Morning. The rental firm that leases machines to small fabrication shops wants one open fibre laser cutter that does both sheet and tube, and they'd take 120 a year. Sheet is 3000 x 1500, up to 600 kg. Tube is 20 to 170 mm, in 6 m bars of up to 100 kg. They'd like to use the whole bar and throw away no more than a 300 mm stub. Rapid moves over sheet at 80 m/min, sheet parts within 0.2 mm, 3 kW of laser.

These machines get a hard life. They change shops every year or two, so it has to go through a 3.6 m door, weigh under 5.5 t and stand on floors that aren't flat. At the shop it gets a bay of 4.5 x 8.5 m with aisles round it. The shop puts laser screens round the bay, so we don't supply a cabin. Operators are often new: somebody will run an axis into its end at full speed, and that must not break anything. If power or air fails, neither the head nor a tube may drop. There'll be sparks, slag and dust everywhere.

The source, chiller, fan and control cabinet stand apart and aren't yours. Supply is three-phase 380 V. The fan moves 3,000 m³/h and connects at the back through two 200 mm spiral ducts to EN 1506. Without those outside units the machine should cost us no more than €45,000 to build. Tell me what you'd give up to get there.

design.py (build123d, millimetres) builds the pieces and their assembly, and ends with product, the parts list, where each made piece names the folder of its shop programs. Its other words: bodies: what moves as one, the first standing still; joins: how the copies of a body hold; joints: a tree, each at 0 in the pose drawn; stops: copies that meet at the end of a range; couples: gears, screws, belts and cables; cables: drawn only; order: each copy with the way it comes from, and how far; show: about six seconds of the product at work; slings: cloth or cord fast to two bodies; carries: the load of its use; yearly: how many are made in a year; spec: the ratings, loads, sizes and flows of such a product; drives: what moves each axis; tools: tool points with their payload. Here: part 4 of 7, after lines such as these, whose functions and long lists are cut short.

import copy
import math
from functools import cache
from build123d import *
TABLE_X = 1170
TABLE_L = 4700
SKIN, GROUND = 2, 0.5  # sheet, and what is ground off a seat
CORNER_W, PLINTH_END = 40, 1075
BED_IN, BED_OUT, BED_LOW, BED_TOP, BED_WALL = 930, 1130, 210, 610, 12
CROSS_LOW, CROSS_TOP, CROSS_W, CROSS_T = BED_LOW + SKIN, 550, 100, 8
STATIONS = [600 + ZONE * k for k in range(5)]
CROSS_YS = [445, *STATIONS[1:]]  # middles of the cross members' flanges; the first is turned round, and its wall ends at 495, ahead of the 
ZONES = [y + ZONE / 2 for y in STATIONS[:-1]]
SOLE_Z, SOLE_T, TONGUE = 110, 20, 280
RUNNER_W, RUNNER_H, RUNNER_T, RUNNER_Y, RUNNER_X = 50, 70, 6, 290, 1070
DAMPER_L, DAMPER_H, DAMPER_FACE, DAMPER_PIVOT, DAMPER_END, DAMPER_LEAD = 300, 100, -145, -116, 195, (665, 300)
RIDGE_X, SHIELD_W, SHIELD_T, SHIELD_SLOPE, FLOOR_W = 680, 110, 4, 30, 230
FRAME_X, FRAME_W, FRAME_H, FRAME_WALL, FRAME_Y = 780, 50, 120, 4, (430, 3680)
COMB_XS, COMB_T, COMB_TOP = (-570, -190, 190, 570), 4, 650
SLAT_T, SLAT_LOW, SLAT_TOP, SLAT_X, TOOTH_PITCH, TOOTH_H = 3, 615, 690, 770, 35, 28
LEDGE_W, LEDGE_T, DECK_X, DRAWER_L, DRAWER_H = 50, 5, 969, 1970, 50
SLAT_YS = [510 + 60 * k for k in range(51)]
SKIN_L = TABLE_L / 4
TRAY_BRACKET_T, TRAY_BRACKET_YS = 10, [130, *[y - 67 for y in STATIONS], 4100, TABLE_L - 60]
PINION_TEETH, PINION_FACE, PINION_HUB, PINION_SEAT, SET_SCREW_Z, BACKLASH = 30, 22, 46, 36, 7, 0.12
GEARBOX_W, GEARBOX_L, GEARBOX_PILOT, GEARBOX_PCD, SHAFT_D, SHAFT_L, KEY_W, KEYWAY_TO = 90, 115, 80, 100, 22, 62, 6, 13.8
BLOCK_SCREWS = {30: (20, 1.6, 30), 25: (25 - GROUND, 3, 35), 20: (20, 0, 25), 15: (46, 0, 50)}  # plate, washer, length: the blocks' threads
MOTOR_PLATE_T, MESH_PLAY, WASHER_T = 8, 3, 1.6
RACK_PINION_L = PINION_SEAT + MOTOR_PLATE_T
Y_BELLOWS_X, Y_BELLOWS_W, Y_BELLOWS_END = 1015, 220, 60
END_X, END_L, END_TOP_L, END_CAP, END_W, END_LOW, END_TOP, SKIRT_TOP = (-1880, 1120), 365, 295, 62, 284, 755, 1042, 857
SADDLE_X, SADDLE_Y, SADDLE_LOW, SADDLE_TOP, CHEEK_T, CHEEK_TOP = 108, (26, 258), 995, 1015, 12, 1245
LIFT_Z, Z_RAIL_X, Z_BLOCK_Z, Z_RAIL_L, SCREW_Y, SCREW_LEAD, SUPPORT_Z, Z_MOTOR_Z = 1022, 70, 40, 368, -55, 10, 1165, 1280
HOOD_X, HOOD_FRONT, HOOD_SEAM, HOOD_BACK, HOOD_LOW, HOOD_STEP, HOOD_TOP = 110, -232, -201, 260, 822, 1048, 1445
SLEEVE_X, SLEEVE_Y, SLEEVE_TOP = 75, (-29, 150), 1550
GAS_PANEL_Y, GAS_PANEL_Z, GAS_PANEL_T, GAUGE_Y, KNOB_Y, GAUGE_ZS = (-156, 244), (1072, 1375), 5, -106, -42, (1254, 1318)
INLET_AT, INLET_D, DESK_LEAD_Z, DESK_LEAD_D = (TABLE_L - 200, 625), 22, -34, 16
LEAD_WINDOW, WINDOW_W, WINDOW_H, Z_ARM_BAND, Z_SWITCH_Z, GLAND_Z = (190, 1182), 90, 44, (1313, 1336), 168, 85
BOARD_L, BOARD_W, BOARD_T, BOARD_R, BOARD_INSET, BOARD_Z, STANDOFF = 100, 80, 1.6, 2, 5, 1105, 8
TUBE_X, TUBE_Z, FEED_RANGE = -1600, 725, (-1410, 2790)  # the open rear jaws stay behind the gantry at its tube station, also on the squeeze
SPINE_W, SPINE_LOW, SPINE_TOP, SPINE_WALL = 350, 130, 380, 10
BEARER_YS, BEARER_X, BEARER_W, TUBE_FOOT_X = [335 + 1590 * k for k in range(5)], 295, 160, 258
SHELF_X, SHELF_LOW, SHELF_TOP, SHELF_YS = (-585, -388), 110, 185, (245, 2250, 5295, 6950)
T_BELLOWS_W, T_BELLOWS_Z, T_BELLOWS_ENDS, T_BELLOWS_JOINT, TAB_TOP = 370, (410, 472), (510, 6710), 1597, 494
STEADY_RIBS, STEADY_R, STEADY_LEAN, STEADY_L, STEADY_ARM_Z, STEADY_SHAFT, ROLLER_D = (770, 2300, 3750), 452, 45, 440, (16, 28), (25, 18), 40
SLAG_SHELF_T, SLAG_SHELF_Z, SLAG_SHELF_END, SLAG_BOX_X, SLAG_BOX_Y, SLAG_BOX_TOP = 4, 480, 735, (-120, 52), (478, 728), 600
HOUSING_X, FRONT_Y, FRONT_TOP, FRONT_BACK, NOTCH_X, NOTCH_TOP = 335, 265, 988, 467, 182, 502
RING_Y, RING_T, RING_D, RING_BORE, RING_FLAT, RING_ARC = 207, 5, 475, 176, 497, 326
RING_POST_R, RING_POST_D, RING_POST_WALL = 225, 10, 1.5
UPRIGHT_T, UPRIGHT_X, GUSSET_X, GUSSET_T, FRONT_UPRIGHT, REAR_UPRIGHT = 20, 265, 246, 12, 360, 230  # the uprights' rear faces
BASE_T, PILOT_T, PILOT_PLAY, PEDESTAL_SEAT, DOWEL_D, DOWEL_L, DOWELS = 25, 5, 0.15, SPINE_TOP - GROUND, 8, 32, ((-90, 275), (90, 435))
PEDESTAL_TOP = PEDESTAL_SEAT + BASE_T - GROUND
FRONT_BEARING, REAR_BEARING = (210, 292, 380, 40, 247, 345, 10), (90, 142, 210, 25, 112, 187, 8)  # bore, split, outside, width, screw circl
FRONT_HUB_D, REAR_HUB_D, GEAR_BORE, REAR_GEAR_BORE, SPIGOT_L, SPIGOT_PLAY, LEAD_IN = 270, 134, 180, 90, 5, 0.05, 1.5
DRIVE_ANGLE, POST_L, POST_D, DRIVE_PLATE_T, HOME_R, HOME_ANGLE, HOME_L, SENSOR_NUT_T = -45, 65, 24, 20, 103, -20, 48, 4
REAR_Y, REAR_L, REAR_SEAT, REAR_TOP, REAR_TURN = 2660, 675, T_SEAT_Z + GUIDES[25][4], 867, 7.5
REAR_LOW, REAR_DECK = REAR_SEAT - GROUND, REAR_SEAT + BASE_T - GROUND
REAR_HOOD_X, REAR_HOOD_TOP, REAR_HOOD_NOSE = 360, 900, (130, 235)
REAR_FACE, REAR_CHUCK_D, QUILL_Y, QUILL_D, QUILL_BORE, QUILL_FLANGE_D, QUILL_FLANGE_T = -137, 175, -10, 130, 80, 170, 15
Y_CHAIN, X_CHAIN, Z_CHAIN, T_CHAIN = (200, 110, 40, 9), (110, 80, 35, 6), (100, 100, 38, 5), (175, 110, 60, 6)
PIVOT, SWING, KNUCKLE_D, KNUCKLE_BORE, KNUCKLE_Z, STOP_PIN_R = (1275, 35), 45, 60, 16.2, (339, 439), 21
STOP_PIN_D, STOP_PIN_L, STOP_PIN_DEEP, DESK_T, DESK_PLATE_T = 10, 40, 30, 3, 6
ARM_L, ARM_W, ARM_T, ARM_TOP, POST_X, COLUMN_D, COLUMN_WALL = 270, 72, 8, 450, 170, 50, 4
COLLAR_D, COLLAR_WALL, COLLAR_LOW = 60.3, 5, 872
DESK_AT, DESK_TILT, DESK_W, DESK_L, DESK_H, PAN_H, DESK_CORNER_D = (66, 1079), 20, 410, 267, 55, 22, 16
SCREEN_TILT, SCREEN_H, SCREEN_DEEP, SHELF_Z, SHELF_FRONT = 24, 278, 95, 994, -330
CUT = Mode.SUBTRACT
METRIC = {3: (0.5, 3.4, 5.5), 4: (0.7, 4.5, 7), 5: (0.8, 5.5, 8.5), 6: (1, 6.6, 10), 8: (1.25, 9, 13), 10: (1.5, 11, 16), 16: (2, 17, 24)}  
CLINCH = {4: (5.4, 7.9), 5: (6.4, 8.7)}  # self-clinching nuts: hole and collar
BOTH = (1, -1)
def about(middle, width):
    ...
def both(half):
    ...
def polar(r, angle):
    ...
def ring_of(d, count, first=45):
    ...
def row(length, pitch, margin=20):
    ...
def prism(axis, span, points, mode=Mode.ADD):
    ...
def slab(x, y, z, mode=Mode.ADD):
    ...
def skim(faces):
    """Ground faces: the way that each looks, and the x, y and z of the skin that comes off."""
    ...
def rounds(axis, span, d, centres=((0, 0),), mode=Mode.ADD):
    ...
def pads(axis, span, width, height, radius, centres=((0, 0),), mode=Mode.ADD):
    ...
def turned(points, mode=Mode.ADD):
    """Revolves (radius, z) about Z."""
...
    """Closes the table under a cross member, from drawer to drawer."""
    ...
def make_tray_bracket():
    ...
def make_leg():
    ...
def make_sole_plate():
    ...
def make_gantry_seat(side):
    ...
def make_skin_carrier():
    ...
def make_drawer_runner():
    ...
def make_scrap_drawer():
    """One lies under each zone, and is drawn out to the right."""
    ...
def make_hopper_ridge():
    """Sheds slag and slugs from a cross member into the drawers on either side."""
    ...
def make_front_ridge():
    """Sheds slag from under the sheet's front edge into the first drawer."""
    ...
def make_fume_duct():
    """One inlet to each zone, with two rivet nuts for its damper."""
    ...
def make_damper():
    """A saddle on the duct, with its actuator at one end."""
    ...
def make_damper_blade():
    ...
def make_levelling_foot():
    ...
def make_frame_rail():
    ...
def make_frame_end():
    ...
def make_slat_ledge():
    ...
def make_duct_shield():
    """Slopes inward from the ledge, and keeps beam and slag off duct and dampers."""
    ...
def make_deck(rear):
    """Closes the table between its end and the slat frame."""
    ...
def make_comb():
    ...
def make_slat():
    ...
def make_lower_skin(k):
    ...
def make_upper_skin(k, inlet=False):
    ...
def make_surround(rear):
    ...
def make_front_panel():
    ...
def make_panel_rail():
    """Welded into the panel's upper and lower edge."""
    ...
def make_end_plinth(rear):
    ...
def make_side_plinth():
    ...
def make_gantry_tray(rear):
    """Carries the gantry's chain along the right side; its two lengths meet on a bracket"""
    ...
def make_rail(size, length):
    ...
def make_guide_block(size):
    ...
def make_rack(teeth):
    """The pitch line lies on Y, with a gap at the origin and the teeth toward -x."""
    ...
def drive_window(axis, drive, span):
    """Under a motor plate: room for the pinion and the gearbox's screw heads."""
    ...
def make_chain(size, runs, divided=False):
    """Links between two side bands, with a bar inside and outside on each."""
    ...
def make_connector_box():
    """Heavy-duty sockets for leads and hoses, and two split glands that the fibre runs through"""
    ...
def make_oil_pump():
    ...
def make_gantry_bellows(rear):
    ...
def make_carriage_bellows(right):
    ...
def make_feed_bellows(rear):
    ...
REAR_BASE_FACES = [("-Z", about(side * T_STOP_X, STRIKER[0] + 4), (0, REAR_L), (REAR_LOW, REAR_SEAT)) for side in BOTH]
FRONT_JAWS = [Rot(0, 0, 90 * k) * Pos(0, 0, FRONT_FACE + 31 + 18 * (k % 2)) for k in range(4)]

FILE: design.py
@cache
def make_front_shell():
    low, foot = SPINE_TOP + 2, 546
    with BuildPart() as shell:
        fold("Z", (low, FRONT_TOP - 5), [(-HOUSING_X, FRONT_BACK), (-HOUSING_X, FRONT_Y), (HOUSING_X, FRONT_Y), (HOUSING_X, FRONT_BACK)])
        fold("X", both(HOUSING_X - 5), [(FRONT_Y + 55, FRONT_TOP), (FRONT_Y, FRONT_TOP), (FRONT_Y, 900)])
        prism("X", both(HOUSING_X), [(FRONT_Y + 55, FRONT_TOP), (FRONT_Y + 125, foot), (FRONT_BACK, foot), (FRONT_BACK, FRONT_TOP)], CUT)
        slab(both(HOUSING_X), (FRONT_Y, FRONT_Y + 15), (low, PEDESTAL_TOP + 16), CUT)
        slab(both(NOTCH_X), (FRONT_Y, FRONT_Y + SKIN), (low, NOTCH_TOP), CUT)
        rounds("Y", (FRONT_Y, FRONT_Y + SKIN), 428, [(0, TUBE_Z)], CUT)
        SHELL_SCREWS.clear()
        RING_SCREWS.clear()
    return shell.part


@cache
def make_ring_band():
    """Rolled, and open where the ring is flat."""
    with BuildPart() as band:
        with BuildSketch():
            with Locations((RING_D / 2 - SKIN / 2, (RING_Y + RING_T + FRONT_Y) / 2)):
                Rectangle(SKIN, FRONT_Y - RING_Y - RING_T)
        revolve(axis=Axis.Y, revolution_arc=RING_ARC)
    return band.part


@cache
def make_face_ring():
    with BuildPart() as ring:
        span = (RING_Y, RING_Y + RING_T)
        rounds("Y", span, RING_D, [(0, TUBE_Z)])
        rounds("Y", span, RING_BORE, [(0, TUBE_Z)], CUT)
        slab(both(RING_D), span, (0, RING_FLAT), CUT)
        RING_SCREWS.tap(RING_T)
    return ring.part


@cache
def make_ring_post():
    with BuildPart() as post:
        rounds("Y", (RING_Y + RING_T, FRONT_Y), RING_POST_D)
        rounds("Y", (RING_Y + RING_T, FRONT_Y), RING_POST_D - 2 * RING_POST_WALL, mode=CUT)
    return post.part


@cache
def make_chuck_guard():
    half, back, top = HOUSING_X - 17, FRONT_BACK + SKIN, 970
    with BuildPart() as guard:
        fold("Z", (SPINE_TOP + 2, top - 5), [(half, 318), (half, back), (-half, back), (-half, 318)])
        fold("X", both(half - 5), [(back, top - 50), (back, top), (318, top)])
        for x in both(half):
            slab(about(x, 60), (318, back), (SPINE_TOP, PEDESTAL_TOP + 16), CUT)
        rounds("Y", (FRONT_BACK, back), RING_BORE, [(0, TUBE_Z)], CUT)
        rounds("Y", (FRONT_BACK, back), GEARBOX_W + 2, [GEARBOX_AT], CUT)  # slot for the gearbox
        slab(about(GEARBOX_AT[0], GEARBOX_W + 2), (FRONT_BACK, back), (SPINE_TOP, GEARBOX_AT[1]), CUT)
        rounds("Y", (FRONT_BACK, back), 9, [SENSOR], CUT)
        rounds("Y", (FRONT_BACK, back), 30, [(288, TUBE_Z)], CUT)  # for air and the stop button's lead
        rounds("X", (half - SKIN, half), 22.5, [(420, 900)], CUT)
        GUARD_SCREWS.clear()
        SLAG_SHELF_SCREWS.clear()
        SLOT_COVER_SCREWS.clinch()
    return guard.part


@cache
def make_guard_sleeve():
    """Lines the tube's way from the guard to within 2 of the gear."""
    span = (FRONT_UPRIGHT + GEAR_BACK + 2, FRONT_BACK)
    with BuildPart() as sleeve:
        rounds("Y", span, RING_BORE + 2 * SKIN)
        rounds("Y", span, RING_BORE, mode=CUT)
    return sleeve.part


@cache
def make_slot_cover():
    """Shuts the guard under the gearbox."""
    span = (FRONT_BACK + SKIN, FRONT_BACK + 2 * SKIN)
    with BuildPart() as cover:
        slab(about(GEARBOX_AT[0], 136), span, (SLAG_SHELF_Z + 1, GEARBOX_AT[1]))
        rounds("Y", span, GEARBOX_W + 2, [GEARBOX_AT], CUT)
        SLOT_COVER_SCREWS.clear()
    return cover.part


@cache
def make_slag_shelf():
    """Roofs the bellows where tube is cut."""
    wall, low = FRONT_BACK + SKIN, SPINE_TOP + 2
    with BuildPart() as shelf:
        fold("X", both(T_BELLOWS_W / 2 + 5), [(SLAG_SHELF_END, SLAG_SHELF_Z), (wall, SLAG_SHELF_Z), (wall, low)], SLAG_SHELF_T)
        slab(both(235), (wall, wall + SLAG_SHELF_T), (low, low + 40))
        SLAG_SHELF_SCREWS.clear()
    return shelf.part


@cache
def make_motor_shield():
    wall, roof = SLAG_BOX_X[1] + 3, TUBE_Z - 55
    with BuildPart() as shield:
        fold("Y", (SLAG_BOX_Y[0], SLAG_SHELF_END), [(200, roof), (wall + 16, roof), (wall, roof - 16), (wall, SLAG_SHELF_Z)])
    return shield.part


@cache
def make_slag_box():
    """Stops the beam and takes dross and slugs; it is drawn out to the left."""
    (left, right), (front, back), low, top = SLAG_BOX_X, SLAG_BOX_Y, SLAG_SHELF_Z, SLAG_BOX_TOP
    with BuildPart() as box:
        fold("Y", (front + 7, back - 7), [(left, top), (left, low), (right, low), (right, top)], 3)
        fold("X", (left + 7, right - 7), [(front, top), (front, low), (back, low), (back, top)], 3)
    return box.part


@cache
def make_rear_base():
    half = [(HOUSING_X - SKIN, SKIN, 6), (HOUSING_X - SKIN, REAR_HOOD_NOSE[1] + 5), (REAR_HOOD_X - SKIN, REAR_HOOD_NOSE[1] + 30), (REAR_HOOD_X - SKIN, REAR_L - SKIN, 6)]
    with BuildPart() as base:
        prism("Z", (REAR_LOW, REAR_DECK), half + [(-x, *rest) for x, *rest in half[::-1]])
        skim(REAR_BASE_FACES)
        drive_window("Feed", T_DRIVE, (REAR_LOW, REAR_DECK))
        pads("Z", (REAR_LOW, REAR_DECK), 110, 300, 30, [(x, 480) for x in both(255)], CUT)
        STRIKER_SCREWS.at(*T_STRIKERS).tap(REAR_DECK - REAR_SEAT)
        block_screws(25).at(*T_GUIDES).clear()
        REAR_SHELL_SCREWS.tap()
        REAR_HOOD_SCREWS.tap()
    return base.part


@cache
def make_quill():
    spigot, bore, neck = REAR_BEARING[0] / 2 - SPIGOT_PLAY, QUILL_BORE / 2, QUILL_START + QUILL_FLANGE_T
    with BuildPart() as quill:
        turned([(bore, QUILL_START), (QUILL_FLANGE_D / 2, QUILL_START), (QUILL_FLANGE_D / 2, neck), (QUILL_D / 2, neck), (QUILL_D / 2, QUILL_END), (spigot, QUILL_END), (spigot, QUILL_END + SPIGOT_L - 1), (spigot - 1, QUILL_END + SPIGOT_L), (bore + LEAD_IN, QUILL_END + SPIGOT_L), (bore, QUILL_END + SPIGOT_L - LEAD_IN)])
        QUILL_SCREWS.clear()
        gear_screws(REAR_BEARING).tap()
    return quill.part


@cache
def make_rear_cylinder():
    with BuildPart() as barrel:
        face, r = REAR_FACE - REAR_UPRIGHT + 22, REAR_CHUCK_D / 2
        turned([(0, face), (r - 3, face), (r - 3, QUILL_START - 16), (r, QUILL_START - 16), (r, QUILL_START), (QUILL_BORE / 2 - 0.03, QUILL_START), (QUILL_BORE / 2 - 0.03, QUILL_START + SPIGOT_L), (30, QUILL_START + SPIGOT_L), (30, face + 30), (0, face + 30)])
        QUILL_SCREWS.socket()
    return barrel.part


def jaw_foot(play):
    half = [(11 + play, -1), (11 + play, 8 - play), (15 + play, 8 - play), (15 + play, 16 + play)]
    return half + [(-y, z) for y, z in half[::-1]]


@cache
def make_rear_chuck():
    with BuildPart() as chuck:
        turned([(0, 0), (REAR_CHUCK_D / 2 - 2, 0), (REAR_CHUCK_D / 2, 2), (REAR_CHUCK_D / 2, 22), (0, 22)])
        for axis in "XY":
            for span in ((16, REAR_CHUCK_D), (-REAR_CHUCK_D, -16)):
                prism(axis, span, jaw_foot(0.05), CUT)
        heads = ring_of(70, 4) + ring_of(136, 4)  # sunk cap screws
        rounds("Z", (0, 6), 11, heads, CUT)
        rounds("Z", (1, 6), 10, heads)
        with BuildSketch(Plane.XY.offset(1)):
            with Locations(*heads):
                RegularPolygon(2.5, 6, major_radius=False)
        extrude(amount=3, mode=CUT)
    return chuck.part


@cache
def make_rear_jaw():
    """Air drives it both ways: the nose grips tube of 20 to 80 from outside, the steps larger tube from inside."""
    with BuildPart() as jaw:
        prism("X", (20, 84), jaw_foot(0))
        prism("Y", both(11), [(14, -1), (84, -1), (84, -3), (58, -3), (58, -18), (32, -18), (32, -33), (14, -33)])
        for side in BOTH:
            prism("Z", (-33, -1), [(14, 3 * side), (22, 11 * side), (14, 11 * side)], CUT)
    return jaw.part


@cache
def make_union_shaft():
    face = GEAR_BACK
    with BuildPart() as shaft:
        turned([(0, face - 15), (10, face - 15), (10, face), (16, face), (16, face + 12), (10, face + 12), (10, face + 30), (14, face + 30), (14, face + 50), (0, face + 50)])
        rounds("Z", (face - 15, face + 50), 5, [(x, 0) for x in both(4.5)], CUT)
    return shaft.part


@cache
def make_union():
    face, arm = GEAR_BACK, (POST_L + DRIVE_PLATE_T, POST_L + DRIVE_PLATE_T + 4)
    with BuildPart() as union:
        prism("Z", arm, [(10, -4), (UNION_ARM[0] + 13, UNION_ARM[1] + 6), (UNION_ARM[0] - 6, UNION_ARM[1] + 14), (-10, 4)])
        rounds("Z", (face + 14, face + 62), 50)
        turned([(0, face + 14), (10.05, face + 14), (10.05, face + 29.9), (14.05, face + 29.9), (14.05, face + 50.1), (0, face + 50.1)], CUT)
        UNION_SCREW.clear()
    return union.part


@cache
def make_rear_shell():
    back = REAR_HOOD_NOSE[1]
    with BuildPart() as shell:
        fold("Z", (REAR_LOW, REAR_TOP - SKIN), [(-HOUSING_X, back), (-HOUSING_X, 0), (HOUSING_X, 0), (HOUSING_X, back)])
        rounds("Y", (0, SKIN), REAR_CHUCK_D + 5, [(0, TUBE_Z)], CUT)
        pads("X", (-HOUSING_X, SKIN - HOUSING_X), 44, 56, 8, [(36, 563)], CUT)  # way for the leads
        REAR_SHELL_SCREWS.clear()
        T_ARM_SCREWS.clinch()
        T_BELLOWS_SCREWS[0].clinch()
    return shell.part


@cache
def make_rear_shell_lid():
    back = REAR_HOOD_NOSE[1]
    with BuildPart() as lid:
        prism("Z", (REAR_TOP - SKIN, REAR_TOP), [(-HOUSING_X, back), (-HOUSING_X, 0, 4), (HOUSING_X, 0, 4), (HOUSING_X, back)])
    return lid.part


NOSE_TILT = math.degrees(math.atan2(REAR_HOOD_NOSE[1] - REAR_HOOD_NOSE[0], REAR_HOOD_TOP - 5 - REAR_LOW))


@cache
def make_rear_hood():
    (foot, brow), knee = REAR_HOOD_NOSE, REAR_HOOD_TOP - 5
    with BuildPart() as hood:
        fold("Y", (foot, REAR_L), [(REAR_HOOD_X, REAR_LOW), (REAR_HOOD_X, REAR_HOOD_TOP), (-REAR_HOOD_X, REAR_HOOD_TOP), (-REAR_HOOD_X, REAR_LOW)])
        prism("X", both(REAR_HOOD_X), [(foot, REAR_LOW), (brow, knee), (brow, REAR_HOOD_TOP), (foot, REAR_HOOD_TOP)], CUT)
        REAR_HOOD_SCREWS.clear()
    return hood.part


@cache
def make_hood_frame():
    high = (REAR_HOOD_TOP - SKIN - REAR_LOW) / math.cos(math.radians(NOSE_TILT))
    with BuildPart() as frame:
        half = [(HOUSING_X + 4, 2), (REAR_HOOD_X - SKIN, 2), (REAR_HOOD_X - SKIN, high, 3)]
        prism("Y", (0, SKIN), half + [(-x, *rest) for x, *rest in half[::-1]] + [(-HOUSING_X - 4, high - 29), (HOUSING_X + 4, high - 29)])
    return frame.part


@cache
def make_hood_back():
    half, top = REAR_HOOD_X - SKIN, REAR_HOOD_TOP - SKIN
    with BuildPart() as back:
        prism("Y", (REAR_L - SKIN, REAR_L), [(-half, REAR_LOW), (half, REAR_LOW), (half, top, 2), (-half, top, 2)])
        pads("Y", (REAR_L - SKIN, REAR_L), 160, 8, 3, [(x, 720 + 20 * k) for x in both(110) for k in range(5)], CUT)
        T_BELLOWS_SCREWS[1].clinch()
    return back.part


@cache
def make_feed_chain_arm():
    top, low = T_CHAIN_TOP + 3, 490
    with BuildPart() as arm:
        fold("X", (SHELF_X[0] + 8, -HOUSING_X - 8), [(95, top), (3, top), (3, low), (95, low)], 3)
        fold("Z", (low + 8, top - 8), [(-HOUSING_X - 60, 3), (-HOUSING_X, 3), (-HOUSING_X, 92)], 3)
        pads("X", (-HOUSING_X - 3, -HOUSING_X), 42, 46, 8, [(38, 559)], CUT)
        T_ARM_SCREWS.clear()
        chain_screws(T_CHAIN, T_RUNS, 1).at(Pos(0, -REAR_Y, 0) * T_CHAIN_AT).clear()
    return arm.part


# ---------------------------------------------------------------- console
BRACKET_Z = about(sum(KNUCKLE_Z) / 2, 160)


@cache
def make_bracket_plate(t):
    with BuildPart() as plate:
        slab((0, t), both(25), BRACKET_Z)
        rounds("X", (0, t), METRIC[10][1], [(0, spot.position.Z) for spot in BRACKET_SCREWS.spots], CUT)
    return plate.part


@cache
def make_bracket_web():
    with BuildPart() as web:
        slab((TABLE_X + 10 - PIVOT[0], -KNUCKLE_D / 2), both(6), about(sum(KNUCKLE_Z) / 2, 70))
    return web.part

@cache
def make_knuckle():
    (low, top), r = KNUCKLE_Z, KNUCKLE_D / 2
    with BuildPart() as knuckle:
        turned([(KNUCKLE_BORE / 2, low), (r - 1, low), (r, low + 1), (r, top - 1), (r - 1, top), (KNUCKLE_BORE / 2, top)])
        rounds("Z", (top - STOP_PIN_DEEP, top), STOP_PIN_D, [(STOP_PIN_R, 0)], CUT)
    return knuckle.part


@cache
def make_arm_plate(top):
    span = (ARM_TOP - ARM_T, ARM_TOP) if top else (KNUCKLE_Z[0] - 3 - ARM_T, KNUCKLE_Z[0] - 3)
    with BuildPart() as plate:
        rounds("Z", span, ARM_W)
        slab((0, ARM_L if top else 38), both(ARM_W / 2), span)
        rounds("Z", span, METRIC[16][1], mode=CUT)
        if top:
            rounds("Z", span, COLUMN_D + 0.4, [(POST_X, 0)], CUT)
            with BuildSketch(Plane.XY.offset(span[0])):
                with BuildLine(mode=Mode.PRIVATE) as arc:
                    CenterArc((0, 0), STOP_PIN_R, -SWING + 0.5, 2 * SWING - 1)
                SlotArc(arc.line.edge(), STOP_PIN_D + 0.4)
            extrude(amount=ARM_T, mode=CUT)
    return plate.part


@cache
def make_arm_side():
    top, lug = ARM_TOP - ARM_T, KNUCKLE_Z[0] - 3 - ARM_T
    with BuildPart() as side:
        prism("Y", both(2.5), [(38, top), (ARM_L, top), (ARM_L, 367), (185, 337), (-10, 293), (-10, lug), (38, lug)])
    return side.part


@cache
def make_arm_end():
    with BuildPart() as end:
        slab((ARM_L - 5, ARM_L), both(ARM_W / 2 - 5), (367, ARM_TOP - ARM_T))
    return end.part


@cache
def make_console_post():
    with BuildPart() as post:
        span = (ARM_TOP - 30, COLLAR_LOW + 78)
        rounds("Z", span, COLUMN_D)
        rounds("Z", span, COLUMN_D - 2 * COLUMN_WALL, mode=CUT)
    return post.part


@cache
def make_collar():
    with BuildPart() as collar:
        rounds("Z", (COLLAR_LOW, PAN_Z + 20), COLLAR_D)
        rounds("Z", (COLLAR_LOW, PAN_Z + 20), COLLAR_D - 2 * COLLAR_WALL, mode=CUT)
        split(bisect_by=Plane((0, 0, PAN_Z), z_dir=(0, *polar(1, 90 + DESK_TILT))), keep=Keep.BOTTOM)
        rounds("Y", (0, 40), 8, [(0, spot.position.Z) for spot in COLLAR_SCREWS.spots], CUT)  # M8 set screws
    return collar.part


OVER_POST = (0, (DESK.inverse() * Pos(POST_X, 0, PAN_Z)).position.Y)


def desk_tray(inset, low, top, t, hole, relief):
    half, front = DESK_W / 2 - inset, inset - DESK_L
    fold("Y", (front + relief, -inset - relief), [(-half, top), (-half, low), (half, low), (half, top)], t)
    fold("X", both(half - relief), [(front, top), (front, low), (-inset, low), (-inset, top)], t)
    rounds("Z", (low, low + t), hole, [OVER_POST], CUT)


@cache
def make_desk():
    with BuildPart() as desk:
        desk_tray(0, -DESK_H, 0, DESK_T, 40, DESK_CORNER_D)
        short, high = DESK_CORNER_D - 1.7, (2 * DESK_T + 1 - DESK_H, 0)
        for side in BOTH:  # above their bends the walls run on to the corner bars
            slab(about(side * (DESK_W - DESK_T) / 2, DESK_T), (short - DESK_L, -short), high)
            slab(both(DESK_W / 2 - short), about((side * (DESK_L - DESK_T) - DESK_L) / 2, DESK_T), high)
        rounds("X", (DESK_W / 2 - DESK_T, DESK_W / 2), 22.5, [(-170, -26)], CUT)
        rounds("Y", (-DESK_T, 0), DESK_LEAD_D, [(0, DESK_LEAD_Z)], CUT)  # for the screen's lead
        KEYPAD_SCREWS.clinch(DESK_T)
        KEY_SHELF_SCREWS.clear()
    return desk.part


@cache
def make_desk_corner():
    """Welded between two walls, it rounds the corner."""
    with BuildPart() as corner:
        rounds("Z", (-DESK_H, 0), DESK_CORNER_D)
    return corner.part


@cache
def make_desk_pan():
    with BuildPart() as pan:
        desk_tray(10, -DESK_H - PAN_H, -DESK_H, SKIN, 72, 5)
    return pan.part


@cache
def make_desk_plate():
    """Carries the desk on the collar."""
    span = (SKIN - DESK_H - PAN_H, SKIN + DESK_PLATE_T - DESK_H - PAN_H)
    with BuildPart() as plate:
        pads("Z", span, DESK_W - 32, DESK_L - 32, 6, [(0, -DESK_L / 2)])
        rounds("Z", span, 40, [OVER_POST], CUT)
    return plate.part


@cache
def make_screen_case():
    half, shallow = DESK_W / 2, 57
    with BuildPart() as case:
        fold("Z", (5, SCREEN_H - 5), [(-half, SCREEN_DEEP), (-half, 0), (half, 0), (half, SCREEN_DEEP)])
        prism("X", both(half), [(shallow, 0), (shallow, 200), (SCREEN_DEEP, 250), (SCREEN_DEEP, 0)], CUT)
        fold("X", both(half - 5), [(SCREEN_DEEP, SCREEN_H), (0, SCREEN_H), (0, 0), (shallow, 0)])
        pads("Y", (0, SKIN), 381, 247, 4, [(0, 145)], CUT)
        PC_SCREWS.clear()
    return case.part


@cache
def make_screen_gusset():
    with BuildPart() as gusset:
        prism("X", both(1.5), [polar(r, angle) for r, angle in ((8, DESK_TILT - 90), (50, DESK_TILT - 90), (55, -SCREEN_TILT), (8, -SCREEN_TILT))])
    return gusset.part


@cache
def make_panel_pc():
    with BuildPart() as pc:
        pads("Y", (-1, 6), 380, 246, 4, [(0, 145)])
        pads("Y", (5, 50), DESK_W - 2 * SKIN, 264, 4, [(0, 140)])
        pads("Y", (50, 78), DESK_W - 20, 200, 6, [(0, 108)])
        pads("Y", (-1, 0), 353, 219, 0, [(0, 145)], CUT)
        PC_SCREWS.socket()
    return pc.part


@cache
def make_screen_glass():
    with BuildPart() as glass:
        pads("Y", (-1, 0), 350, 216, 0, [(0, 145)])
    return glass.part


@cache
def make_keypad():
    floor = DESK_T - DESK_H
    with BuildPart() as keypad:
        pads("Z", (floor, floor + 3), 320, 170, 6, [(0, -115)])
        pads("Z", (floor + 3, floor + 22), 280, 170, 6, [(0, -115)])
        pads("Z", (floor + 22, floor + 24), 30, 24, 3, [(x, y - 115) for x in row(280, 42) for y in (-48, 0, 48)])
        KEYPAD_SCREWS.clear()
    return keypad.part


@cache
def make_keyboard_shelf():
    on_wall = lambda z: tuple((DESK * Pos(0, DESK_T - DESK_L, z)).position)[1:]
    low = on_wall(-34)
    with BuildPart() as shelf:
        fold("X", about(POST_X, DESK_W - 40), [(SHELF_FRONT, SHELF_Z), (low[0] - (SHELF_Z - low[1]) * math.tan(math.radians(DESK_TILT)), SHELF_Z), low], 3)
        KEY_SHELF_SCREWS.at(DESK).clinch(3)
    return shelf.part


@cache
def make_keyboard():
    with BuildPart() as keyboard:
        pads("Z", (0, 10), 270, 96, 5)
        pads("Z", (10, 14), 15, 15, 0, [(x, y) for x in row(270, 18, 9) for y in row(96, 18, 10)])
    return keyboard.part


@cache
def make_mouse():
    with BuildPart() as mouse:
        for z, size in ((0, 1), (14, 0.95), (24, 0.7), (28, 0.3)):
            with BuildSketch(Plane.XY.offset(z)):
                Ellipse(29 * size, 46 * size)
        loft()
    return mouse.part


@cache
def make_stop_button():
    with BuildPart() as button:
        turned([(0, -32), (11, -32), (11, 0), (15, 0), (15, 8), (9, 8), (9, 16), (20, 16), (20, 26, 5), (0, 28)])
    return button.part


# ---------------------------------------------------------------- standard parts
@cache
def make_screw(head, d, length):
    across, high = {4: (7.6, 2.2), 5: (9.5, 2.75), 6: (10.5, 3.3)}[d] if head == "ISO7380" else (METRIC[d][2], d)
    crown = {"ISO4762": [(across / 2, 0), (across / 2, high)], "ISO7380": [(across / 2, 0), (across / 2, 0.2 * high), (0.4 * d, high)], "ISO4026": []}[head]
    with BuildPart() as screw:
        turned([(0, -length), (d / 2, -length), (d / 2, 0), *crown, (0, high if crown else 0)])
        with BuildSketch(Plane.XY.offset(high if crown else 0)):
            RegularPolygon((0.4 if head == "ISO4762" else 0.26) * d, 6, major_radius=False)
        extrude(amount=-0.4 * high, mode=CUT)
    return screw.part


@cache
def make_nut(d, flats, high):
    with BuildPart() as nut:
        with BuildSketch():
            RegularPolygon(flats / 2, 6, major_radius=False)
            Circle(d / 2, mode=CUT)
        extrude(amount=high)
    return nut.part


@cache
def make_clinch_nut(d):
    shank, collar = (size / 2 for size in CLINCH[d])
    with BuildPart() as nut:
        turned([(d / 2, -0.9), (shank, -0.9), (shank, 0), (collar, 0), (collar, 2), (d / 2, 2)])
    return nut.part


@cache
def make_washer(bore, d, t):
    with BuildPart() as washer:
        turned([(bore / 2, 0), (d / 2, 0), (d / 2, t), (bore / 2, t)])
    return washer.part


@cache
def make_earth_lug():
    with BuildPart() as lug:
        rounds("Z", (0, 1), 10)
        slab((0, 18), both(3), (0, 1))
        slab((10, 18), both(3), (0, 5))
        rounds("Z", (0, 1), 5.3, mode=CUT)
    return lug.part


@cache
def make_grommet(d, cable, long=5):
    with BuildPart() as grommet:
        turned([(cable / 2 + 1, -long), (d / 2, -long), (d / 2, 0), (d / 2 + 2, 0), (d / 2 + 2, 2), (cable / 2 + 1, 2)])
    return grommet.part


@cache
def make_window_grommet():
    span = (SADDLE_X - CHEEK_T, HOOD_X)
    with BuildPart() as liner:
        pads("X", span, WINDOW_W, WINDOW_H, 9, [LEAD_WINDOW])
        pads("X", span, WINDOW_W - 3, WINDOW_H - 3, 7.5, [LEAD_WINDOW], CUT)
    return liner.part


@cache
def make_pivot_bolt():
    with BuildPart() as bolt:
        with BuildSketch():
            RegularPolygon(12, 6, major_radius=False)
        extrude(amount=10)
        rounds("Z", (-150, 0), 16)
    return bolt.part


@cache
def make_stop_pin():
    with BuildPart() as pin:
        r = STOP_PIN_D / 2 + 0.025  # 10.5 across when free, and drawn nearly as fitted
        turned([(3, 0), (r - 1, 0), (r, 2), (r, STOP_PIN_L - 2), (r - 1, STOP_PIN_L), (3, STOP_PIN_L)])
        slab((0, STOP_PIN_D), both(0.4), (0, STOP_PIN_L), CUT)
    return pin.part


@cache
def make_dowel():
    with BuildPart() as dowel:
        rounds("Z", (0, DOWEL_L), DOWEL_D)
    return dowel.part


# ---------------------------------------------------------------- assembly
PLACES = {
    # Bellows and cable chains
    "Folding bellows gantry front": [Pos(side * Y_BELLOWS_X, 0, 0) for side in BOTH],
    "Folding bellows gantry rear": [Pos(side * Y_BELLOWS_X, 0, 0) for side in BOTH],
    # Sheet bed
    "Cross member": [Pos(0, CROSS_YS[0] + CROSS_W / 2, 0) * ROUND, *[Pos(0, y - CROSS_W / 2, 0) for y in CROSS_YS[1:]]],
    "End member": [end * Pos(0, SKIN, 0) for end in TABLE_ENDS],
    "Zone floor": [Pos(0, y, 0) for y in STATIONS],
    "Tray bracket": [Pos(0, y, 0) for y in TRAY_BRACKET_YS],
    "Leg": SOLES,
    "Sole plate": SOLES,
    "Skin carrier": TABLE_ENDS,
    "Drawer runner": [Pos(0, y, BED_LOW - RUNNER_H / 2) * turn * Pos(0, -RUNNER_Y, 0) * Rot(-90, 0, 0) for y in ZONES for turn in (HERE, ROUND)],
    "Scrap drawer": [Pos(PLINTH_END - DRAWER_L / 2, y, BED_LOW - RUNNER_H + RUNNER_T) for y in ZONES],
    "Hopper ridge": [Pos(0, y, 0) for y in CROSS_YS[1:]],
    "Ridge screw": RIDGE_SCREWS.at(*[Pos(0, y, 0) for y in CROSS_YS]),
    "Fume duct": DUCTS,
    "Duct screw": DUCT_SCREWS.at(*DUCTS),
    "Damper": DAMPERS,
    "Damper blade": DAMPERS,
    "Damper screw": DAMPER_SCREWS.at(*DAMPERS),
    "Damper grommet": [facing((side * DAMPER_LEAD[0], TABLE_L, DAMPER_LEAD[1]), "+X", "+Y") for side in BOTH],
    "Levelling foot": FEET,
    "Foot lock nut": [foot * Pos(0, 0, SOLE_Z - 18) for foot in FEET],
    "Frame rail": [Pos(x, 0, 0) for x in both(FRAME_X + FRAME_W / 2)],
    "Frame end": FRAME_ENDS,
    "Slat ledge": [Pos(0, sum(FRAME_Y) / 2, SLAT_LOW) * turn * Pos(FRAME_X, 0, 0) * Rot(0, 180, 0) for turn in (ROUND, HERE)],
    "Duct shield": [Pos(0, sum(FRAME_Y) / 2, SLAT_LOW - LEDGE_T) * turn * Pos(FRAME_X - LEDGE_W, 0, 0) * Rot(0, -SHIELD_SLOPE, 0) for turn in (ROUND, HERE)],
    "Deck screw": DECK_SCREWS.at(*TABLE_ENDS),
    "Deck lip screw": LIP_SCREWS[0] + LIP_SCREWS[1].at(TABLE_ENDS[1]),
    "Comb": [Pos(x, 0, 0) for x in COMB_XS],
    "Slat": [Pos(0, y, SLAT_LOW) for y in SLAT_YS],
    "Slat frame screw": FRAME_SCREWS.at(*[Pos(0, y, 0) for y in CROSS_YS[::2]]),
    # Table skins and fittings
    "Lower corner skin": TABLE_ENDS,
    "Lower middle skin": [end * Pos(0, y, 0) for end in TABLE_ENDS for y in (0, SKIN_L)],
    "Lower vent skin": TABLE_ENDS,
    "Upper corner skin": TABLE_ENDS,
    "Upper middle skin": [end * Pos(0, y, 0) for end in TABLE_ENDS for y in (0, SKIN_L)],
    "Panel rail": PANEL_RAILS,
    "Side plinth": [TABLE_ENDS[1] * Pos(0, y, 0) for y in (0, TABLE_L / 2)],
    "Surround screw": SURROUND_SCREWS.at(*TABLE_ENDS),
    "Panel low screw": PANEL_LOW_SCREWS,
    "Panel top screw": PANEL_TOP_SCREWS,
    "Plinth screw": PLINTH_SCREWS.at(*TABLE_ENDS),
    "Skin low screw": SKIN_LOW_SCREWS.at(*TABLE_ENDS),
    "Skin top screw": SKIN_TOP_SCREWS.at(*TABLE_ENDS),
    "Connector box": BOXES_AT,
    "Box screw": BOX_SCREWS.at(*BOXES_AT),
    "Earth lug": EARTHS,
    "Earth screw": EARTH_SCREW.at(*EARTHS),
    "Pump screw": PUMP_SCREWS.at(PUMP),
    "Gantry bellows anchor screw": Y_ANCHOR_SCREWS.at(*TABLE_ENDS),
    "Gantry chain anchor screw": chain_screws(Y_CHAIN, Y_RUNS, 0).at(Y_CHAIN_AT),
    # Guides, racks and stops
    "Gantry rail": Y_RAILS,
    "Gantry block": Y_BLOCKS_AT,
    "Gantry rack": Y_RACKS,
    "Gantry rail screw": rail_screws(30, Y_RAIL_L).at(*Y_RAILS),
    "Gantry block washer": [spot * Pos(0, 0, -BLOCK_SCREWS[30][1]) for spot in block_screws(30).at(*Y_BLOCKS_AT)],
    "Gantry block screw": block_screws(30).at(*Y_BLOCKS_AT),
    "Gantry rack screw": rack_screws(Y_TEETH).at(*Y_RACKS),
    "Carriage rail": [GANTRY * rail for rail in X_RAILS],
    "Carriage block": [CARRIAGE * guide for guide in X_GUIDES],
    "Carriage rail screw": rail_screws(20, X_RAIL_L).at(*X_RAILS).at(GANTRY),
    "Carriage block screw": block_screws(20).at(*X_GUIDES).at(CARRIAGE),
    "Carriage rack screw": rack_screws(X_TEETH).at(GANTRY * X_RACK),
    "Lift rail": [CARRIAGE * rail for rail in Z_RAILS],
    "Lift block": [CARRIAGE * guide for guide in Z_GUIDES],
    "Lift rail screw": rail_screws(15, Z_RAIL_L).at(*Z_RAILS).at(CARRIAGE),
    "Lift block screw": block_screws(15).at(*Z_GUIDES).at(CARRIAGE),
    "Feed rail": [TUBE * rail for rail in T_RAILS],
    "Feed block": [REAR * guide for guide in T_GUIDES],
    "Feed rail screw": rail_screws(25, T_RAIL_L).at(*T_RAILS).at(TUBE),
    "Feed block washer": [spot * Pos(0, 0, -BLOCK_SCREWS[25][1]) for spot in block_screws(25).at(*T_GUIDES).at(REAR)],
    "Feed block screw": block_screws(25).at(*T_GUIDES).at(REAR),
    "Feed rack screw": rack_screws(T_TEETH).at(TUBE * T_RACK),
    "Bed stop": BED_STOPS,
    "Bed buffer": BED_STOPS,
    "Buffer screw": PAD_SCREWS.at(*BED_STOPS),
    "Striker": STRIKERS,
    "Striker screw": STRIKER_SCREWS.at(*STRIKERS),
    "Bed stop screw": STOP_SCREWS.at(*BED_STOPS),
    "Bed limit switch": BED_SWITCHES,
    "Bed switch screw": SWITCH_SCREWS.at(*BED_SWITCHES),
    "Beam stop": [GANTRY * stop for stop in X_STOPS],
    "Beam buffer": [*BUFFER_STUD.at(*X_STOPS).at(GANTRY)],
    "Beam stop screw": X_STOP_SCREWS.at(*X_STOPS).at(GANTRY),
    "Saddle striker": [CARRIAGE * striker for striker in X_STRIKERS],
    "Saddle striker screw": X_STRIKER_SCREWS.at(*X_STRIKERS).at(CARRIAGE),
    "Beam limit switch": [GANTRY * switch for switch in X_SWITCHES],
    "Beam switch screw": SWITCH_SCREWS.at(*X_SWITCHES).at(GANTRY),
    "Lift limit switch": [CARRIAGE * switch for switch in Z_SWITCHES],
    "Lift switch screw": SWITCH_SCREWS.at(*Z_SWITCHES).at(CARRIAGE),
    # Geared drives
    "Motor plate": DRIVES["Gantry"] + DRIVES["Feed"],
    "Mesh washer": [spot * Pos(0, 0, -WASHER_T) for spot in MESH_SCREWS],
    "Mesh screw": MESH_SCREWS,
    "Rack pinion": [seat * Pos(0, 0, -RACK_PINION_L) for seat in PINION_SEATS[:4]],
    "Chuck pinion": [seat * Pos(0, 0, -PINION_SEAT) for seat in PINION_SEATS[4:]],
    "Pinion set screw": PINION_SCREW.at(*PINION_SEATS),
    "Gantry gearbox": DRIVES["Gantry"],
    "Gantry gearbox output": OUTPUTS["Gantry"],
    "Gantry gearbox input": DRIVES["Gantry"],
    "Gantry motor": MOTORS["Gantry"],
    "Gantry rotor": MOTORS["Gantry"],
    "Gantry gearbox screw": gearbox_screws(MOTOR_PLATE_T).at(*DRIVES["Gantry"]),
    "Gantry motor screw": motor_screws(RATINGS["Gantry"][0]).at(*MOTORS["Gantry"]),
    "Carriage gearbox screw": gearbox_screws(MOTOR_PLATE_T).at(*DRIVES["Carriage"]),
    "Carriage motor screw": motor_screws(RATINGS["Carriage"][0]).at(*MOTORS["Carriage"]),
    "Feed gearbox screw": gearbox_screws(MOTOR_PLATE_T).at(*DRIVES["Feed"]),
    "Feed motor screw": motor_screws(RATINGS["Feed"][0]).at(*MOTORS["Feed"]),
    "Chuck gearbox": DRIVES["Chuck"],
    "Chuck gearbox output": OUTPUTS["Chuck"],
    "Chuck gearbox input": DRIVES["Chuck"],
    "Chuck motor": MOTORS["Chuck"],
    "Chuck rotor": MOTORS["Chuck"],
    "Chuck gearbox screw": gearbox_screws().at(*DRIVES["Chuck"]),
    "Chuck motor screw": motor_screws(RATINGS["Chuck"][0]).at(*MOTORS["Chuck"]),
    # Gantry
    "Foot plate": [GANTRY * plate for plate in FOOT_PLATES],
    "Foot guard screw": FOOT_GUARD_SCREWS.at(*FOOT_PLATES).at(GANTRY),
    "Oil distributor": [GANTRY * block for block in OIL_BLOCKS],
    "Distributor screw": OIL_SCREWS.at(*OIL_BLOCKS).at(GANTRY),
    "Riser": [GANTRY * riser for riser in RISERS],
    "Riser screw": RISER_SCREWS.at(*RISERS).at(GANTRY),
    "End cap": [GANTRY * Pos(x, END_W / 2, 0) * turn for x, turn in zip(END_X, (HERE, ROUND))],
    "End housing screw": (END_SCREWS[0][0] + END_SCREWS[0][1] + END_SCREWS[1][0] + END_SCREWS[1][1]).at(GANTRY),
    "Brush screw": BRUSH_SCREWS.at(GANTRY),
    "Skirt screw": SKIRT_SCREWS.at(GANTRY),
    "Motor cover": [GANTRY, GANTRY * OTHER_SIDE],
    "Motor cover screw": MOTOR_COVER_SCREWS.at(GANTRY, GANTRY * OTHER_SIDE),
    "Gantry arm screw": Y_ARM_SCREWS.at(GANTRY),
    "Gantry chain screw": chain_screws(Y_CHAIN, Y_RUNS, 1).at(Y_CHAIN_AT),
    "Gantry chain nut": nuts_on(chain_screws(Y_CHAIN, Y_RUNS, 1).at(Y_CHAIN_AT)),
    "Gantry bellows screw": Y_BELLOWS_SCREWS.at(GANTRY, GANTRY * Pos(-2 * Y_BELLOWS_X, 0, 0)),
    "Tray arm": [GANTRY * arm for arm in TRAY_ARMS],
    "Tray arm screw": TRAY_ARM_SCREWS.at(*TRAY_ARMS).at(GANTRY),
    "Carriage bellows anchor screw": (X_ANCHOR_SCREWS[0] + X_ANCHOR_SCREWS[1]).at(GANTRY),
    "Carriage chain anchor screw": chain_screws(X_CHAIN, X_RUNS, 0).at(GANTRY * X_CHAIN_AT),
    # Carriage
    "Cheek": [CARRIAGE * cheek for cheek in CHEEKS],
    "Cheek screw": CHEEK_SCREWS.at(*CHEEKS).at(CARRIAGE),
    "Column screw": COLUMN_SCREWS.at(*CHEEKS).at(CARRIAGE),
    "Hatch screw": HATCH_SCREWS.at(CARRIAGE),
    "Standoff": [CARRIAGE * BOARD * Pos(*hole, -STANDOFF) for hole in BOARD_HOLES],
    "Board screw": BOARD_SCREWS.at(CARRIAGE * BOARD),
    "Valve screw": VALVE_SCREWS.at(CARRIAGE),
    "Support screw": SUPPORT_SCREWS.at(CARRIAGE),
    "Lift motor screw": motor_screws(LIFT_MOTOR[0]).at(CARRIAGE * Z_MOTOR),
    "Chain sleeve": [CARRIAGE * Pos(0, sum(SLEEVE_Y) / 2, 0) * turn for turn in (HERE, ROUND)],
    "Hood screw": HOOD_SCREWS.at(CARRIAGE),
    "Door screw": DOOR_SCREWS.at(CARRIAGE),
    "Gas panel screw": GAS_PANEL_SCREWS.at(CARRIAGE),
    "Gauge": GAUGES,
    "Gauge dial": GAUGES,
    "Regulator": KNOBS,
    "Panel nut": [at * Pos(0, 0, -GAS_PANEL_T - SKIN - 8) for at in GAUGES + KNOBS],
    "Carriage arm screw": X_ARM_SCREWS.at(CARRIAGE),
    "Carriage chain screw": chain_screws(X_CHAIN, X_RUNS, 1).at(GANTRY * X_CHAIN_AT),
    "Carriage chain nut": nuts_on(chain_screws(X_CHAIN, X_RUNS, 1).at(GANTRY * X_CHAIN_AT)),
    "Carriage bellows screw": (X_BELLOWS_SCREWS[0] + X_BELLOWS_SCREWS[1]).at(CARRIAGE),
    "Lift chain anchor screw": chain_screws(Z_CHAIN, Z_RUNS, 0).at(CARRIAGE * Z_CHAIN_AT),
    # Lift and head
    "Slide spacer": [CARRIAGE * slide for slide in Z_SLIDES],
    "Nut block screw": NUT_BLOCK_SCREWS.at(CARRIAGE),
    "Ball nut screw": NUT_SCREWS.at(CARRIAGE),
    "Head screw": HEAD_SCREWS.at(CARRIAGE),
    "Lift arm screw": Z_ARM_SCREWS.at(CARRIAGE),
    "Lift chain screw": chain_screws(Z_CHAIN, Z_RUNS, 1).at(CARRIAGE * Z_CHAIN_AT),
    "Lift chain nut": nuts_on(chain_screws(Z_CHAIN, Z_RUNS, 1).at(CARRIAGE * Z_CHAIN_AT)),
    # Tube bed
    "Bearer": [TUBE * Pos(0, y, 0) for y in BEARER_YS],
    "Right rib": RIBS,
    "Left rib": [rib * ROUND for rib in RIBS],
    "Bed tie": [TUBE * tie for tie in TIES],
    "Tie screw": TIE_SCREWS.at(*TIES).at(TUBE),
    "Tongue screw": TONGUE_SCREWS.at(*TIES).at(TUBE),
    "Tube skin screw": RIB_SCREW.at(HERE, ROUND).at(*RIBS),
    "Apron screw": APRON_SCREWS.at(TUBE),
    "Band screw": BAND_SCREWS.at(TUBE),
    "Strip screw": STRIP_SCREWS.at(TUBE),
    "Tail screw": TAIL_SCREWS.at(TUBE),
    "Shelf end": [TUBE * Pos(0, y, 0) for y in (SHELF_YS[0], SHELF_YS[3] - SKIN)],
    "Shelf screw": SHELF_SCREW.at(*RIBS),
    "Trunking screw": TRUNK_SCREWS.at(TUBE),
    "Lid screw": LID_SCREWS.at(TUBE),
    "Feed bellows anchor screw": (T_ANCHOR_SCREWS[0] + T_ANCHOR_SCREWS[1]).at(TUBE),
    "Feed chain anchor screw": chain_screws(T_CHAIN, T_RUNS, 0).at(TUBE * T_CHAIN_AT),
    # Steadies
    "Steady gear motor": WORMS,
    "Steady shaft": STEADIES,

    "Steady motor screw": WORM_SCREWS.at(*WORMS),
    "Steady arm": STEADIES,
    "Steady washer": [steady * Pos(0, 0, STEADY_ARM_Z[1]) for steady in STEADIES],
    "Steady arm screw": STEADY_SCREW.at(*STEADIES),
    "Roller stud": ROLLERS,
    "Steady roller": ROLLERS,
    # Front chuck
    "Front gusset": [TUBE * Pos(x, FRONT_UPRIGHT, PEDESTAL_TOP) for x in both(GUSSET_X)],
    "Pedestal screw": PEDESTAL_SCREWS.at(TUBE),
    "Pedestal dowel": [TUBE * Pos(*at, PEDESTAL_TOP - DOWEL_L) for at in DOWELS],
    "Front bearing screw": bearing_screws(FRONT_BEARING).at(AXLES[0]),
    "Front gear screw": gear_screws(FRONT_BEARING).at(AXLES[0]),
    "Front jaw": [AXLES[0] * jaw for jaw in FRONT_JAWS],
    "Inlet screw": INLET_SCREWS.at(AXLES[0]),
    "Drive post": [axle * Pos(post) for axle in AXLES for post in POSTS],
    "Drive plate": AXLES,
    "Post screw": POST_SCREWS.at(*AXLES),
    "Home sensor": [axle * Pos(*HOME, GEAR_BACK + 2) for axle in AXLES],
    "Sensor nut": [axle * Pos(*HOME, POST_L + DRIVE_PLATE_T) for axle in AXLES],
    "Front shell screw": SHELL_SCREWS.at(TUBE),
    "Ring post": [TUBE * Pos(x, 0, z) for x, z in RING_POSTS],
    "Ring screw": RING_SCREWS.at(TUBE),
    "Guard screw": GUARD_SCREWS.at(TUBE),
    "Slot cover screw": SLOT_COVER_SCREWS.at(TUBE),
    "Slag shelf screw": SLAG_SHELF_SCREWS.at(TUBE),
    "Stop button": STOP_BUTTONS,
    "Button nut": [at * Pos(0, 0, -t - 5) for at, t in zip(STOP_BUTTONS, (DESK_T, SKIN, SKIN))],
    # Rear carriage and chuck
    "Rear gusset": [REAR * Pos(x, REAR_UPRIGHT - UPRIGHT_T - PILOT_T, REAR_DECK) * ROUND for x in both(GUSSET_X)],
    "Rear bearing screw": bearing_screws(REAR_BEARING).at(AXLES[1]),
    "Rear gear screw": gear_screws(REAR_BEARING).at(SPINDLE),
    "Quill screw": QUILL_SCREWS.at(SPINDLE),
    "Rear jaw": [REAR_CHUCK * Rot(0, 0, 90 * k) for k in range(4)],
    "Union screw": UNION_SCREW.at(AXLES[1]),
    "Rear shell screw": REAR_SHELL_SCREWS.at(REAR),
    "Rear hood screw": REAR_HOOD_SCREWS.at(REAR),
    "Feed arm screw": T_ARM_SCREWS.at(REAR),
    "Feed chain screw": chain_screws(T_CHAIN, T_RUNS, 1).at(TUBE * T_CHAIN_AT),
    "Feed chain nut": nuts_on(chain_screws(T_CHAIN, T_RUNS, 1).at(TUBE * T_CHAIN_AT)),
    "Feed bellows screw": (T_BELLOWS_SCREWS[0] + T_BELLOWS_SCREWS[1]).at(REAR),
    # Console
    "Bracket screw": BRACKET_SCREWS,
    "Friction washer": [CONSOLE * Pos(0, 0, z) for z in (KNUCKLE_Z[0] - 3, KNUCKLE_Z[1])],
    "Arm side": [CONSOLE * Pos(0, y, 0) for y in both(ARM_W / 2 - 2.5)],
    "Collar screw": COLLAR_SCREWS.at(CONSOLE),
    "Desk corner": [CONSOLE * DESK * Pos(x, y, 0) for x in about(0, DESK_W - DESK_CORNER_D) for y in about(-DESK_L / 2, DESK_L - DESK_CORNER_D)],
    "Screen gusset": [CONSOLE * Pos(POST_X + x, *DESK_AT) for x in row(DESK_W, 110)],
    "PC screw": PC_SCREWS.at(CONSOLE * SCREEN),
    "Keypad screw": KEYPAD_SCREWS.at(CONSOLE * DESK),
    "Keyboard shelf screw": KEY_SHELF_SCREWS.at(CONSOLE * DESK),
    "Small clinch nut": [at for _, at in CLINCH_NUTS[4]],
    "Clinch nut": [at for _, at in CLINCH_NUTS[5]],
}

if __name__ == "__main__":
    assembly = Compound(children=[
        *[at * make_gantry_bellows(False) for at in PLACES["Folding bellows gantry front"]],  # Folding bellows gantry front
        *[at * make_gantry_bellows(True) for at in PLACES["Folding bellows gantry rear"]],  # Folding bellows gantry rear
        GANTRY * make_carriage_bellows(False),  # Folding bellows carriage left-1
        GANTRY * make_carriage_bellows(True),  # Folding bellows carriage right-1
        TUBE * make_feed_bellows(False),  # Folding bellows feed front-1
        TUBE * make_feed_bellows(True),  # Folding bellows feed rear-1
        Y_CHAIN_AT * make_chain(Y_CHAIN, Y_RUNS),  # Energy chain of gantry-1
        GANTRY * X_CHAIN_AT * make_chain(X_CHAIN, X_RUNS),  # Energy chain of carriage-1
        CARRIAGE * Z_CHAIN_AT * make_chain(Z_CHAIN, Z_RUNS),  # Energy chain of lift-1
        TUBE * T_CHAIN_AT * make_chain(T_CHAIN, T_RUNS, True),  # Energy chain of feed-1
        make_side_member(1),  # Right side member-1
        make_side_member(-1),  # Left side member-1
        *[at * make_cross_member() for at in PLACES["Cross member"]],  # Cross member
        *[at * make_end_member() for at in PLACES["End member"]],  # End member
        *[at * make_zone_floor() for at in PLACES["Zone floor"]],  # Zone floor
        *[at * make_tray_bracket() for at in PLACES["Tray bracket"]],  # Tray bracket
        *[at * make_leg() for at in PLACES["Leg"]],  # Leg
        *[at * make_sole_plate() for at in PLACES["Sole plate"]],  # Sole plate
        make_gantry_seat(1),  # Right gantry seat-1
        make_gantry_seat(-1),  # Left gantry seat-1
        *[at * make_skin_carrier() for at in PLACES["Skin carrier"]],  # Skin carrier
        *[at * make_drawer_runner() for at in PLACES["Drawer runner"]],  # Drawer runner
        *[at * make_scrap_drawer() for at in PLACES["Scrap drawer"]],  # Scrap drawer
        *[at * make_hopper_ridge() for at in PLACES["Hopper ridge"]],  # Hopper ridge
        Pos(0, CROSS_YS[0], 0) * make_front_ridge(),  # Front ridge-1
        *[at * make_screw(*PLACES["Ridge screw"].size) for at in PLACES["Ridge screw"]],  # Ridge screw
        *[at * make_fume_duct() for at in PLACES["Fume duct"]],  # Fume duct
        *[at * make_screw(*PLACES["Duct screw"].size) for at in PLACES["Duct screw"]],  # Duct screw
        *[at * make_damper() for at in PLACES["Damper"]],  # Damper
        *[at * make_damper_blade() for at in PLACES["Damper blade"]],  # Damper blade
        *[at * make_screw(*PLACES["Damper screw"].size) for at in PLACES["Damper screw"]],  # Damper screw
        *[at * make_grommet(INLET_D, 4) for at in PLACES["Damper grommet"]],  # Damper grommet
        *[at * make_levelling_foot() for at in PLACES["Levelling foot"]],  # Levelling foot
        *[at * make_nut(20, 30, 18) for at in PLACES["Foot lock nut"]],  # Foot lock nut
        *[at * make_frame_rail() for at in PLACES["Frame rail"]],  # Frame rail
        *[at * make_frame_end() for at in PLACES["Frame end"]],  # Frame end
        *[at * make_slat_ledge() for at in PLACES["Slat ledge"]],  # Slat ledge
        *[at * make_duct_shield() for at in PLACES["Duct shield"]],  # Duct shield
        make_deck(False),  # Front deck-1
        TABLE_ENDS[1] * make_deck(True),  # Rear deck-1
        *[at * make_screw(*PLACES["Deck screw"].size) for at in PLACES["Deck screw"]],  # Deck screw
        *[at * make_screw(*PLACES["Deck lip screw"].size) for at in PLACES["Deck lip screw"]],  # Deck lip screw
        *[at * make_comb() for at in PLACES["Comb"]],  # Comb
        *[at * make_slat() for at in PLACES["Slat"]],  # Slat
        *[at * make_screw(*PLACES["Slat frame screw"].size) for at in PLACES["Slat frame screw"]],  # Slat frame screw
        *[at * make_lower_skin(0) for at in PLACES["Lower corner skin"]],  # Lower corner skin
        *[at * make_lower_skin(1) for at in PLACES["Lower middle skin"]],  # Lower middle skin
        *[at * make_lower_skin(3) for at in PLACES["Lower vent skin"]],  # Lower vent skin
        *[at * make_upper_skin(0) for at in PLACES["Upper corner skin"]],  # Upper corner skin
        *[at * make_upper_skin(1) for at in PLACES["Upper middle skin"]],  # Upper middle skin
        make_upper_skin(3, True),  # Upper inlet skin-1
        TABLE_ENDS[1] * make_upper_skin(3),  # Upper front skin-1
        make_surround(False),  # Front surround-1
        TABLE_ENDS[1] * make_surround(True),  # Rear surround-1
        make_front_panel(),  # Front panel-1
        *[at * make_panel_rail() for at in PLACES["Panel rail"]],  # Panel rail
        make_end_plinth(False),  # Front plinth-1
        TABLE_ENDS[1] * make_end_plinth(True),  # Rear plinth-1
        *[at * make_side_plinth() for at in PLACES["Side plinth"]],  # Side plinth
        make_gantry_tray(False),  # Front gantry tray-1
        make_gantry_tray(True),  # Rear gantry tray-1
        *[at * make_screw(*PLACES["Surround screw"].size) for at in PLACES["Surround screw"]],  # Surround screw
        *[at * make_screw(*PLACES["Panel low screw"].size) for at in PLACES["Panel low screw"]],  # Panel low screw
        *[at * make_screw(*PLACES["Panel top screw"].size) for at in PLACES["Panel top screw"]],  # Panel top screw
        *[at * make_screw(*PLACES["Plinth screw"].size) for at in PLACES["Plinth screw"]],  # Plinth screw
        *[at * make_screw(*PLACES["Skin low screw"].size) for at in PLACES["Skin low screw"]],  # Skin low screw
        *[at * make_screw(*PLACES["Skin top screw"].size) for at in PLACES["Skin top screw"]],  # Skin top screw
        *[at * make_connector_box() for at in PLACES["Connector box"]],  # Connector box
        *[at * make_screw(*PLACES["Box screw"].size) for at in PLACES["Box screw"]],  # Box screw
        *[at * make_earth_lug() for at in PLACES["Earth lug"]],  # Earth lug
        *[at * make_screw(*PLACES["Earth screw"].size) for at in PLACES["Earth screw"]],  # Earth screw
        PUMP * make_oil_pump(),  # Oil pump-1
        *[at * make_screw(*PLACES["Pump screw"].size) for at in PLACES["Pump screw"]],  # Pump screw
        *[at * make_screw(*PLACES["Gantry bellows anchor screw"].size) for at in PLACES["Gantry bellows anchor screw"]],  # Gantry bellows anchor screw
        *[at * make_screw(*PLACES["Gantry chain anchor screw"].size) for at in PLACES["Gantry chain anchor screw"]],  # Gantry chain anchor screw
        *[at * make_rail(30, Y_RAIL_L) for at in PLACES["Gantry rail"]],  # Gantry rail
        *[at * make_guide_block(30) for at in PLACES["Gantry block"]],  # Gantry block
        *[at * make_rack(Y_TEETH) for at in PLACES["Gantry rack"]],  # Gantry rack
        *[at * make_screw(*PLACES["Gantry rail screw"].size) for at in PLACES["Gantry rail screw"]],  # Gantry rail screw
        *[at * make_washer(8.4, 16, BLOCK_SCREWS[30][1]) for at in PLACES["Gantry block washer"]],  # Gantry block washer
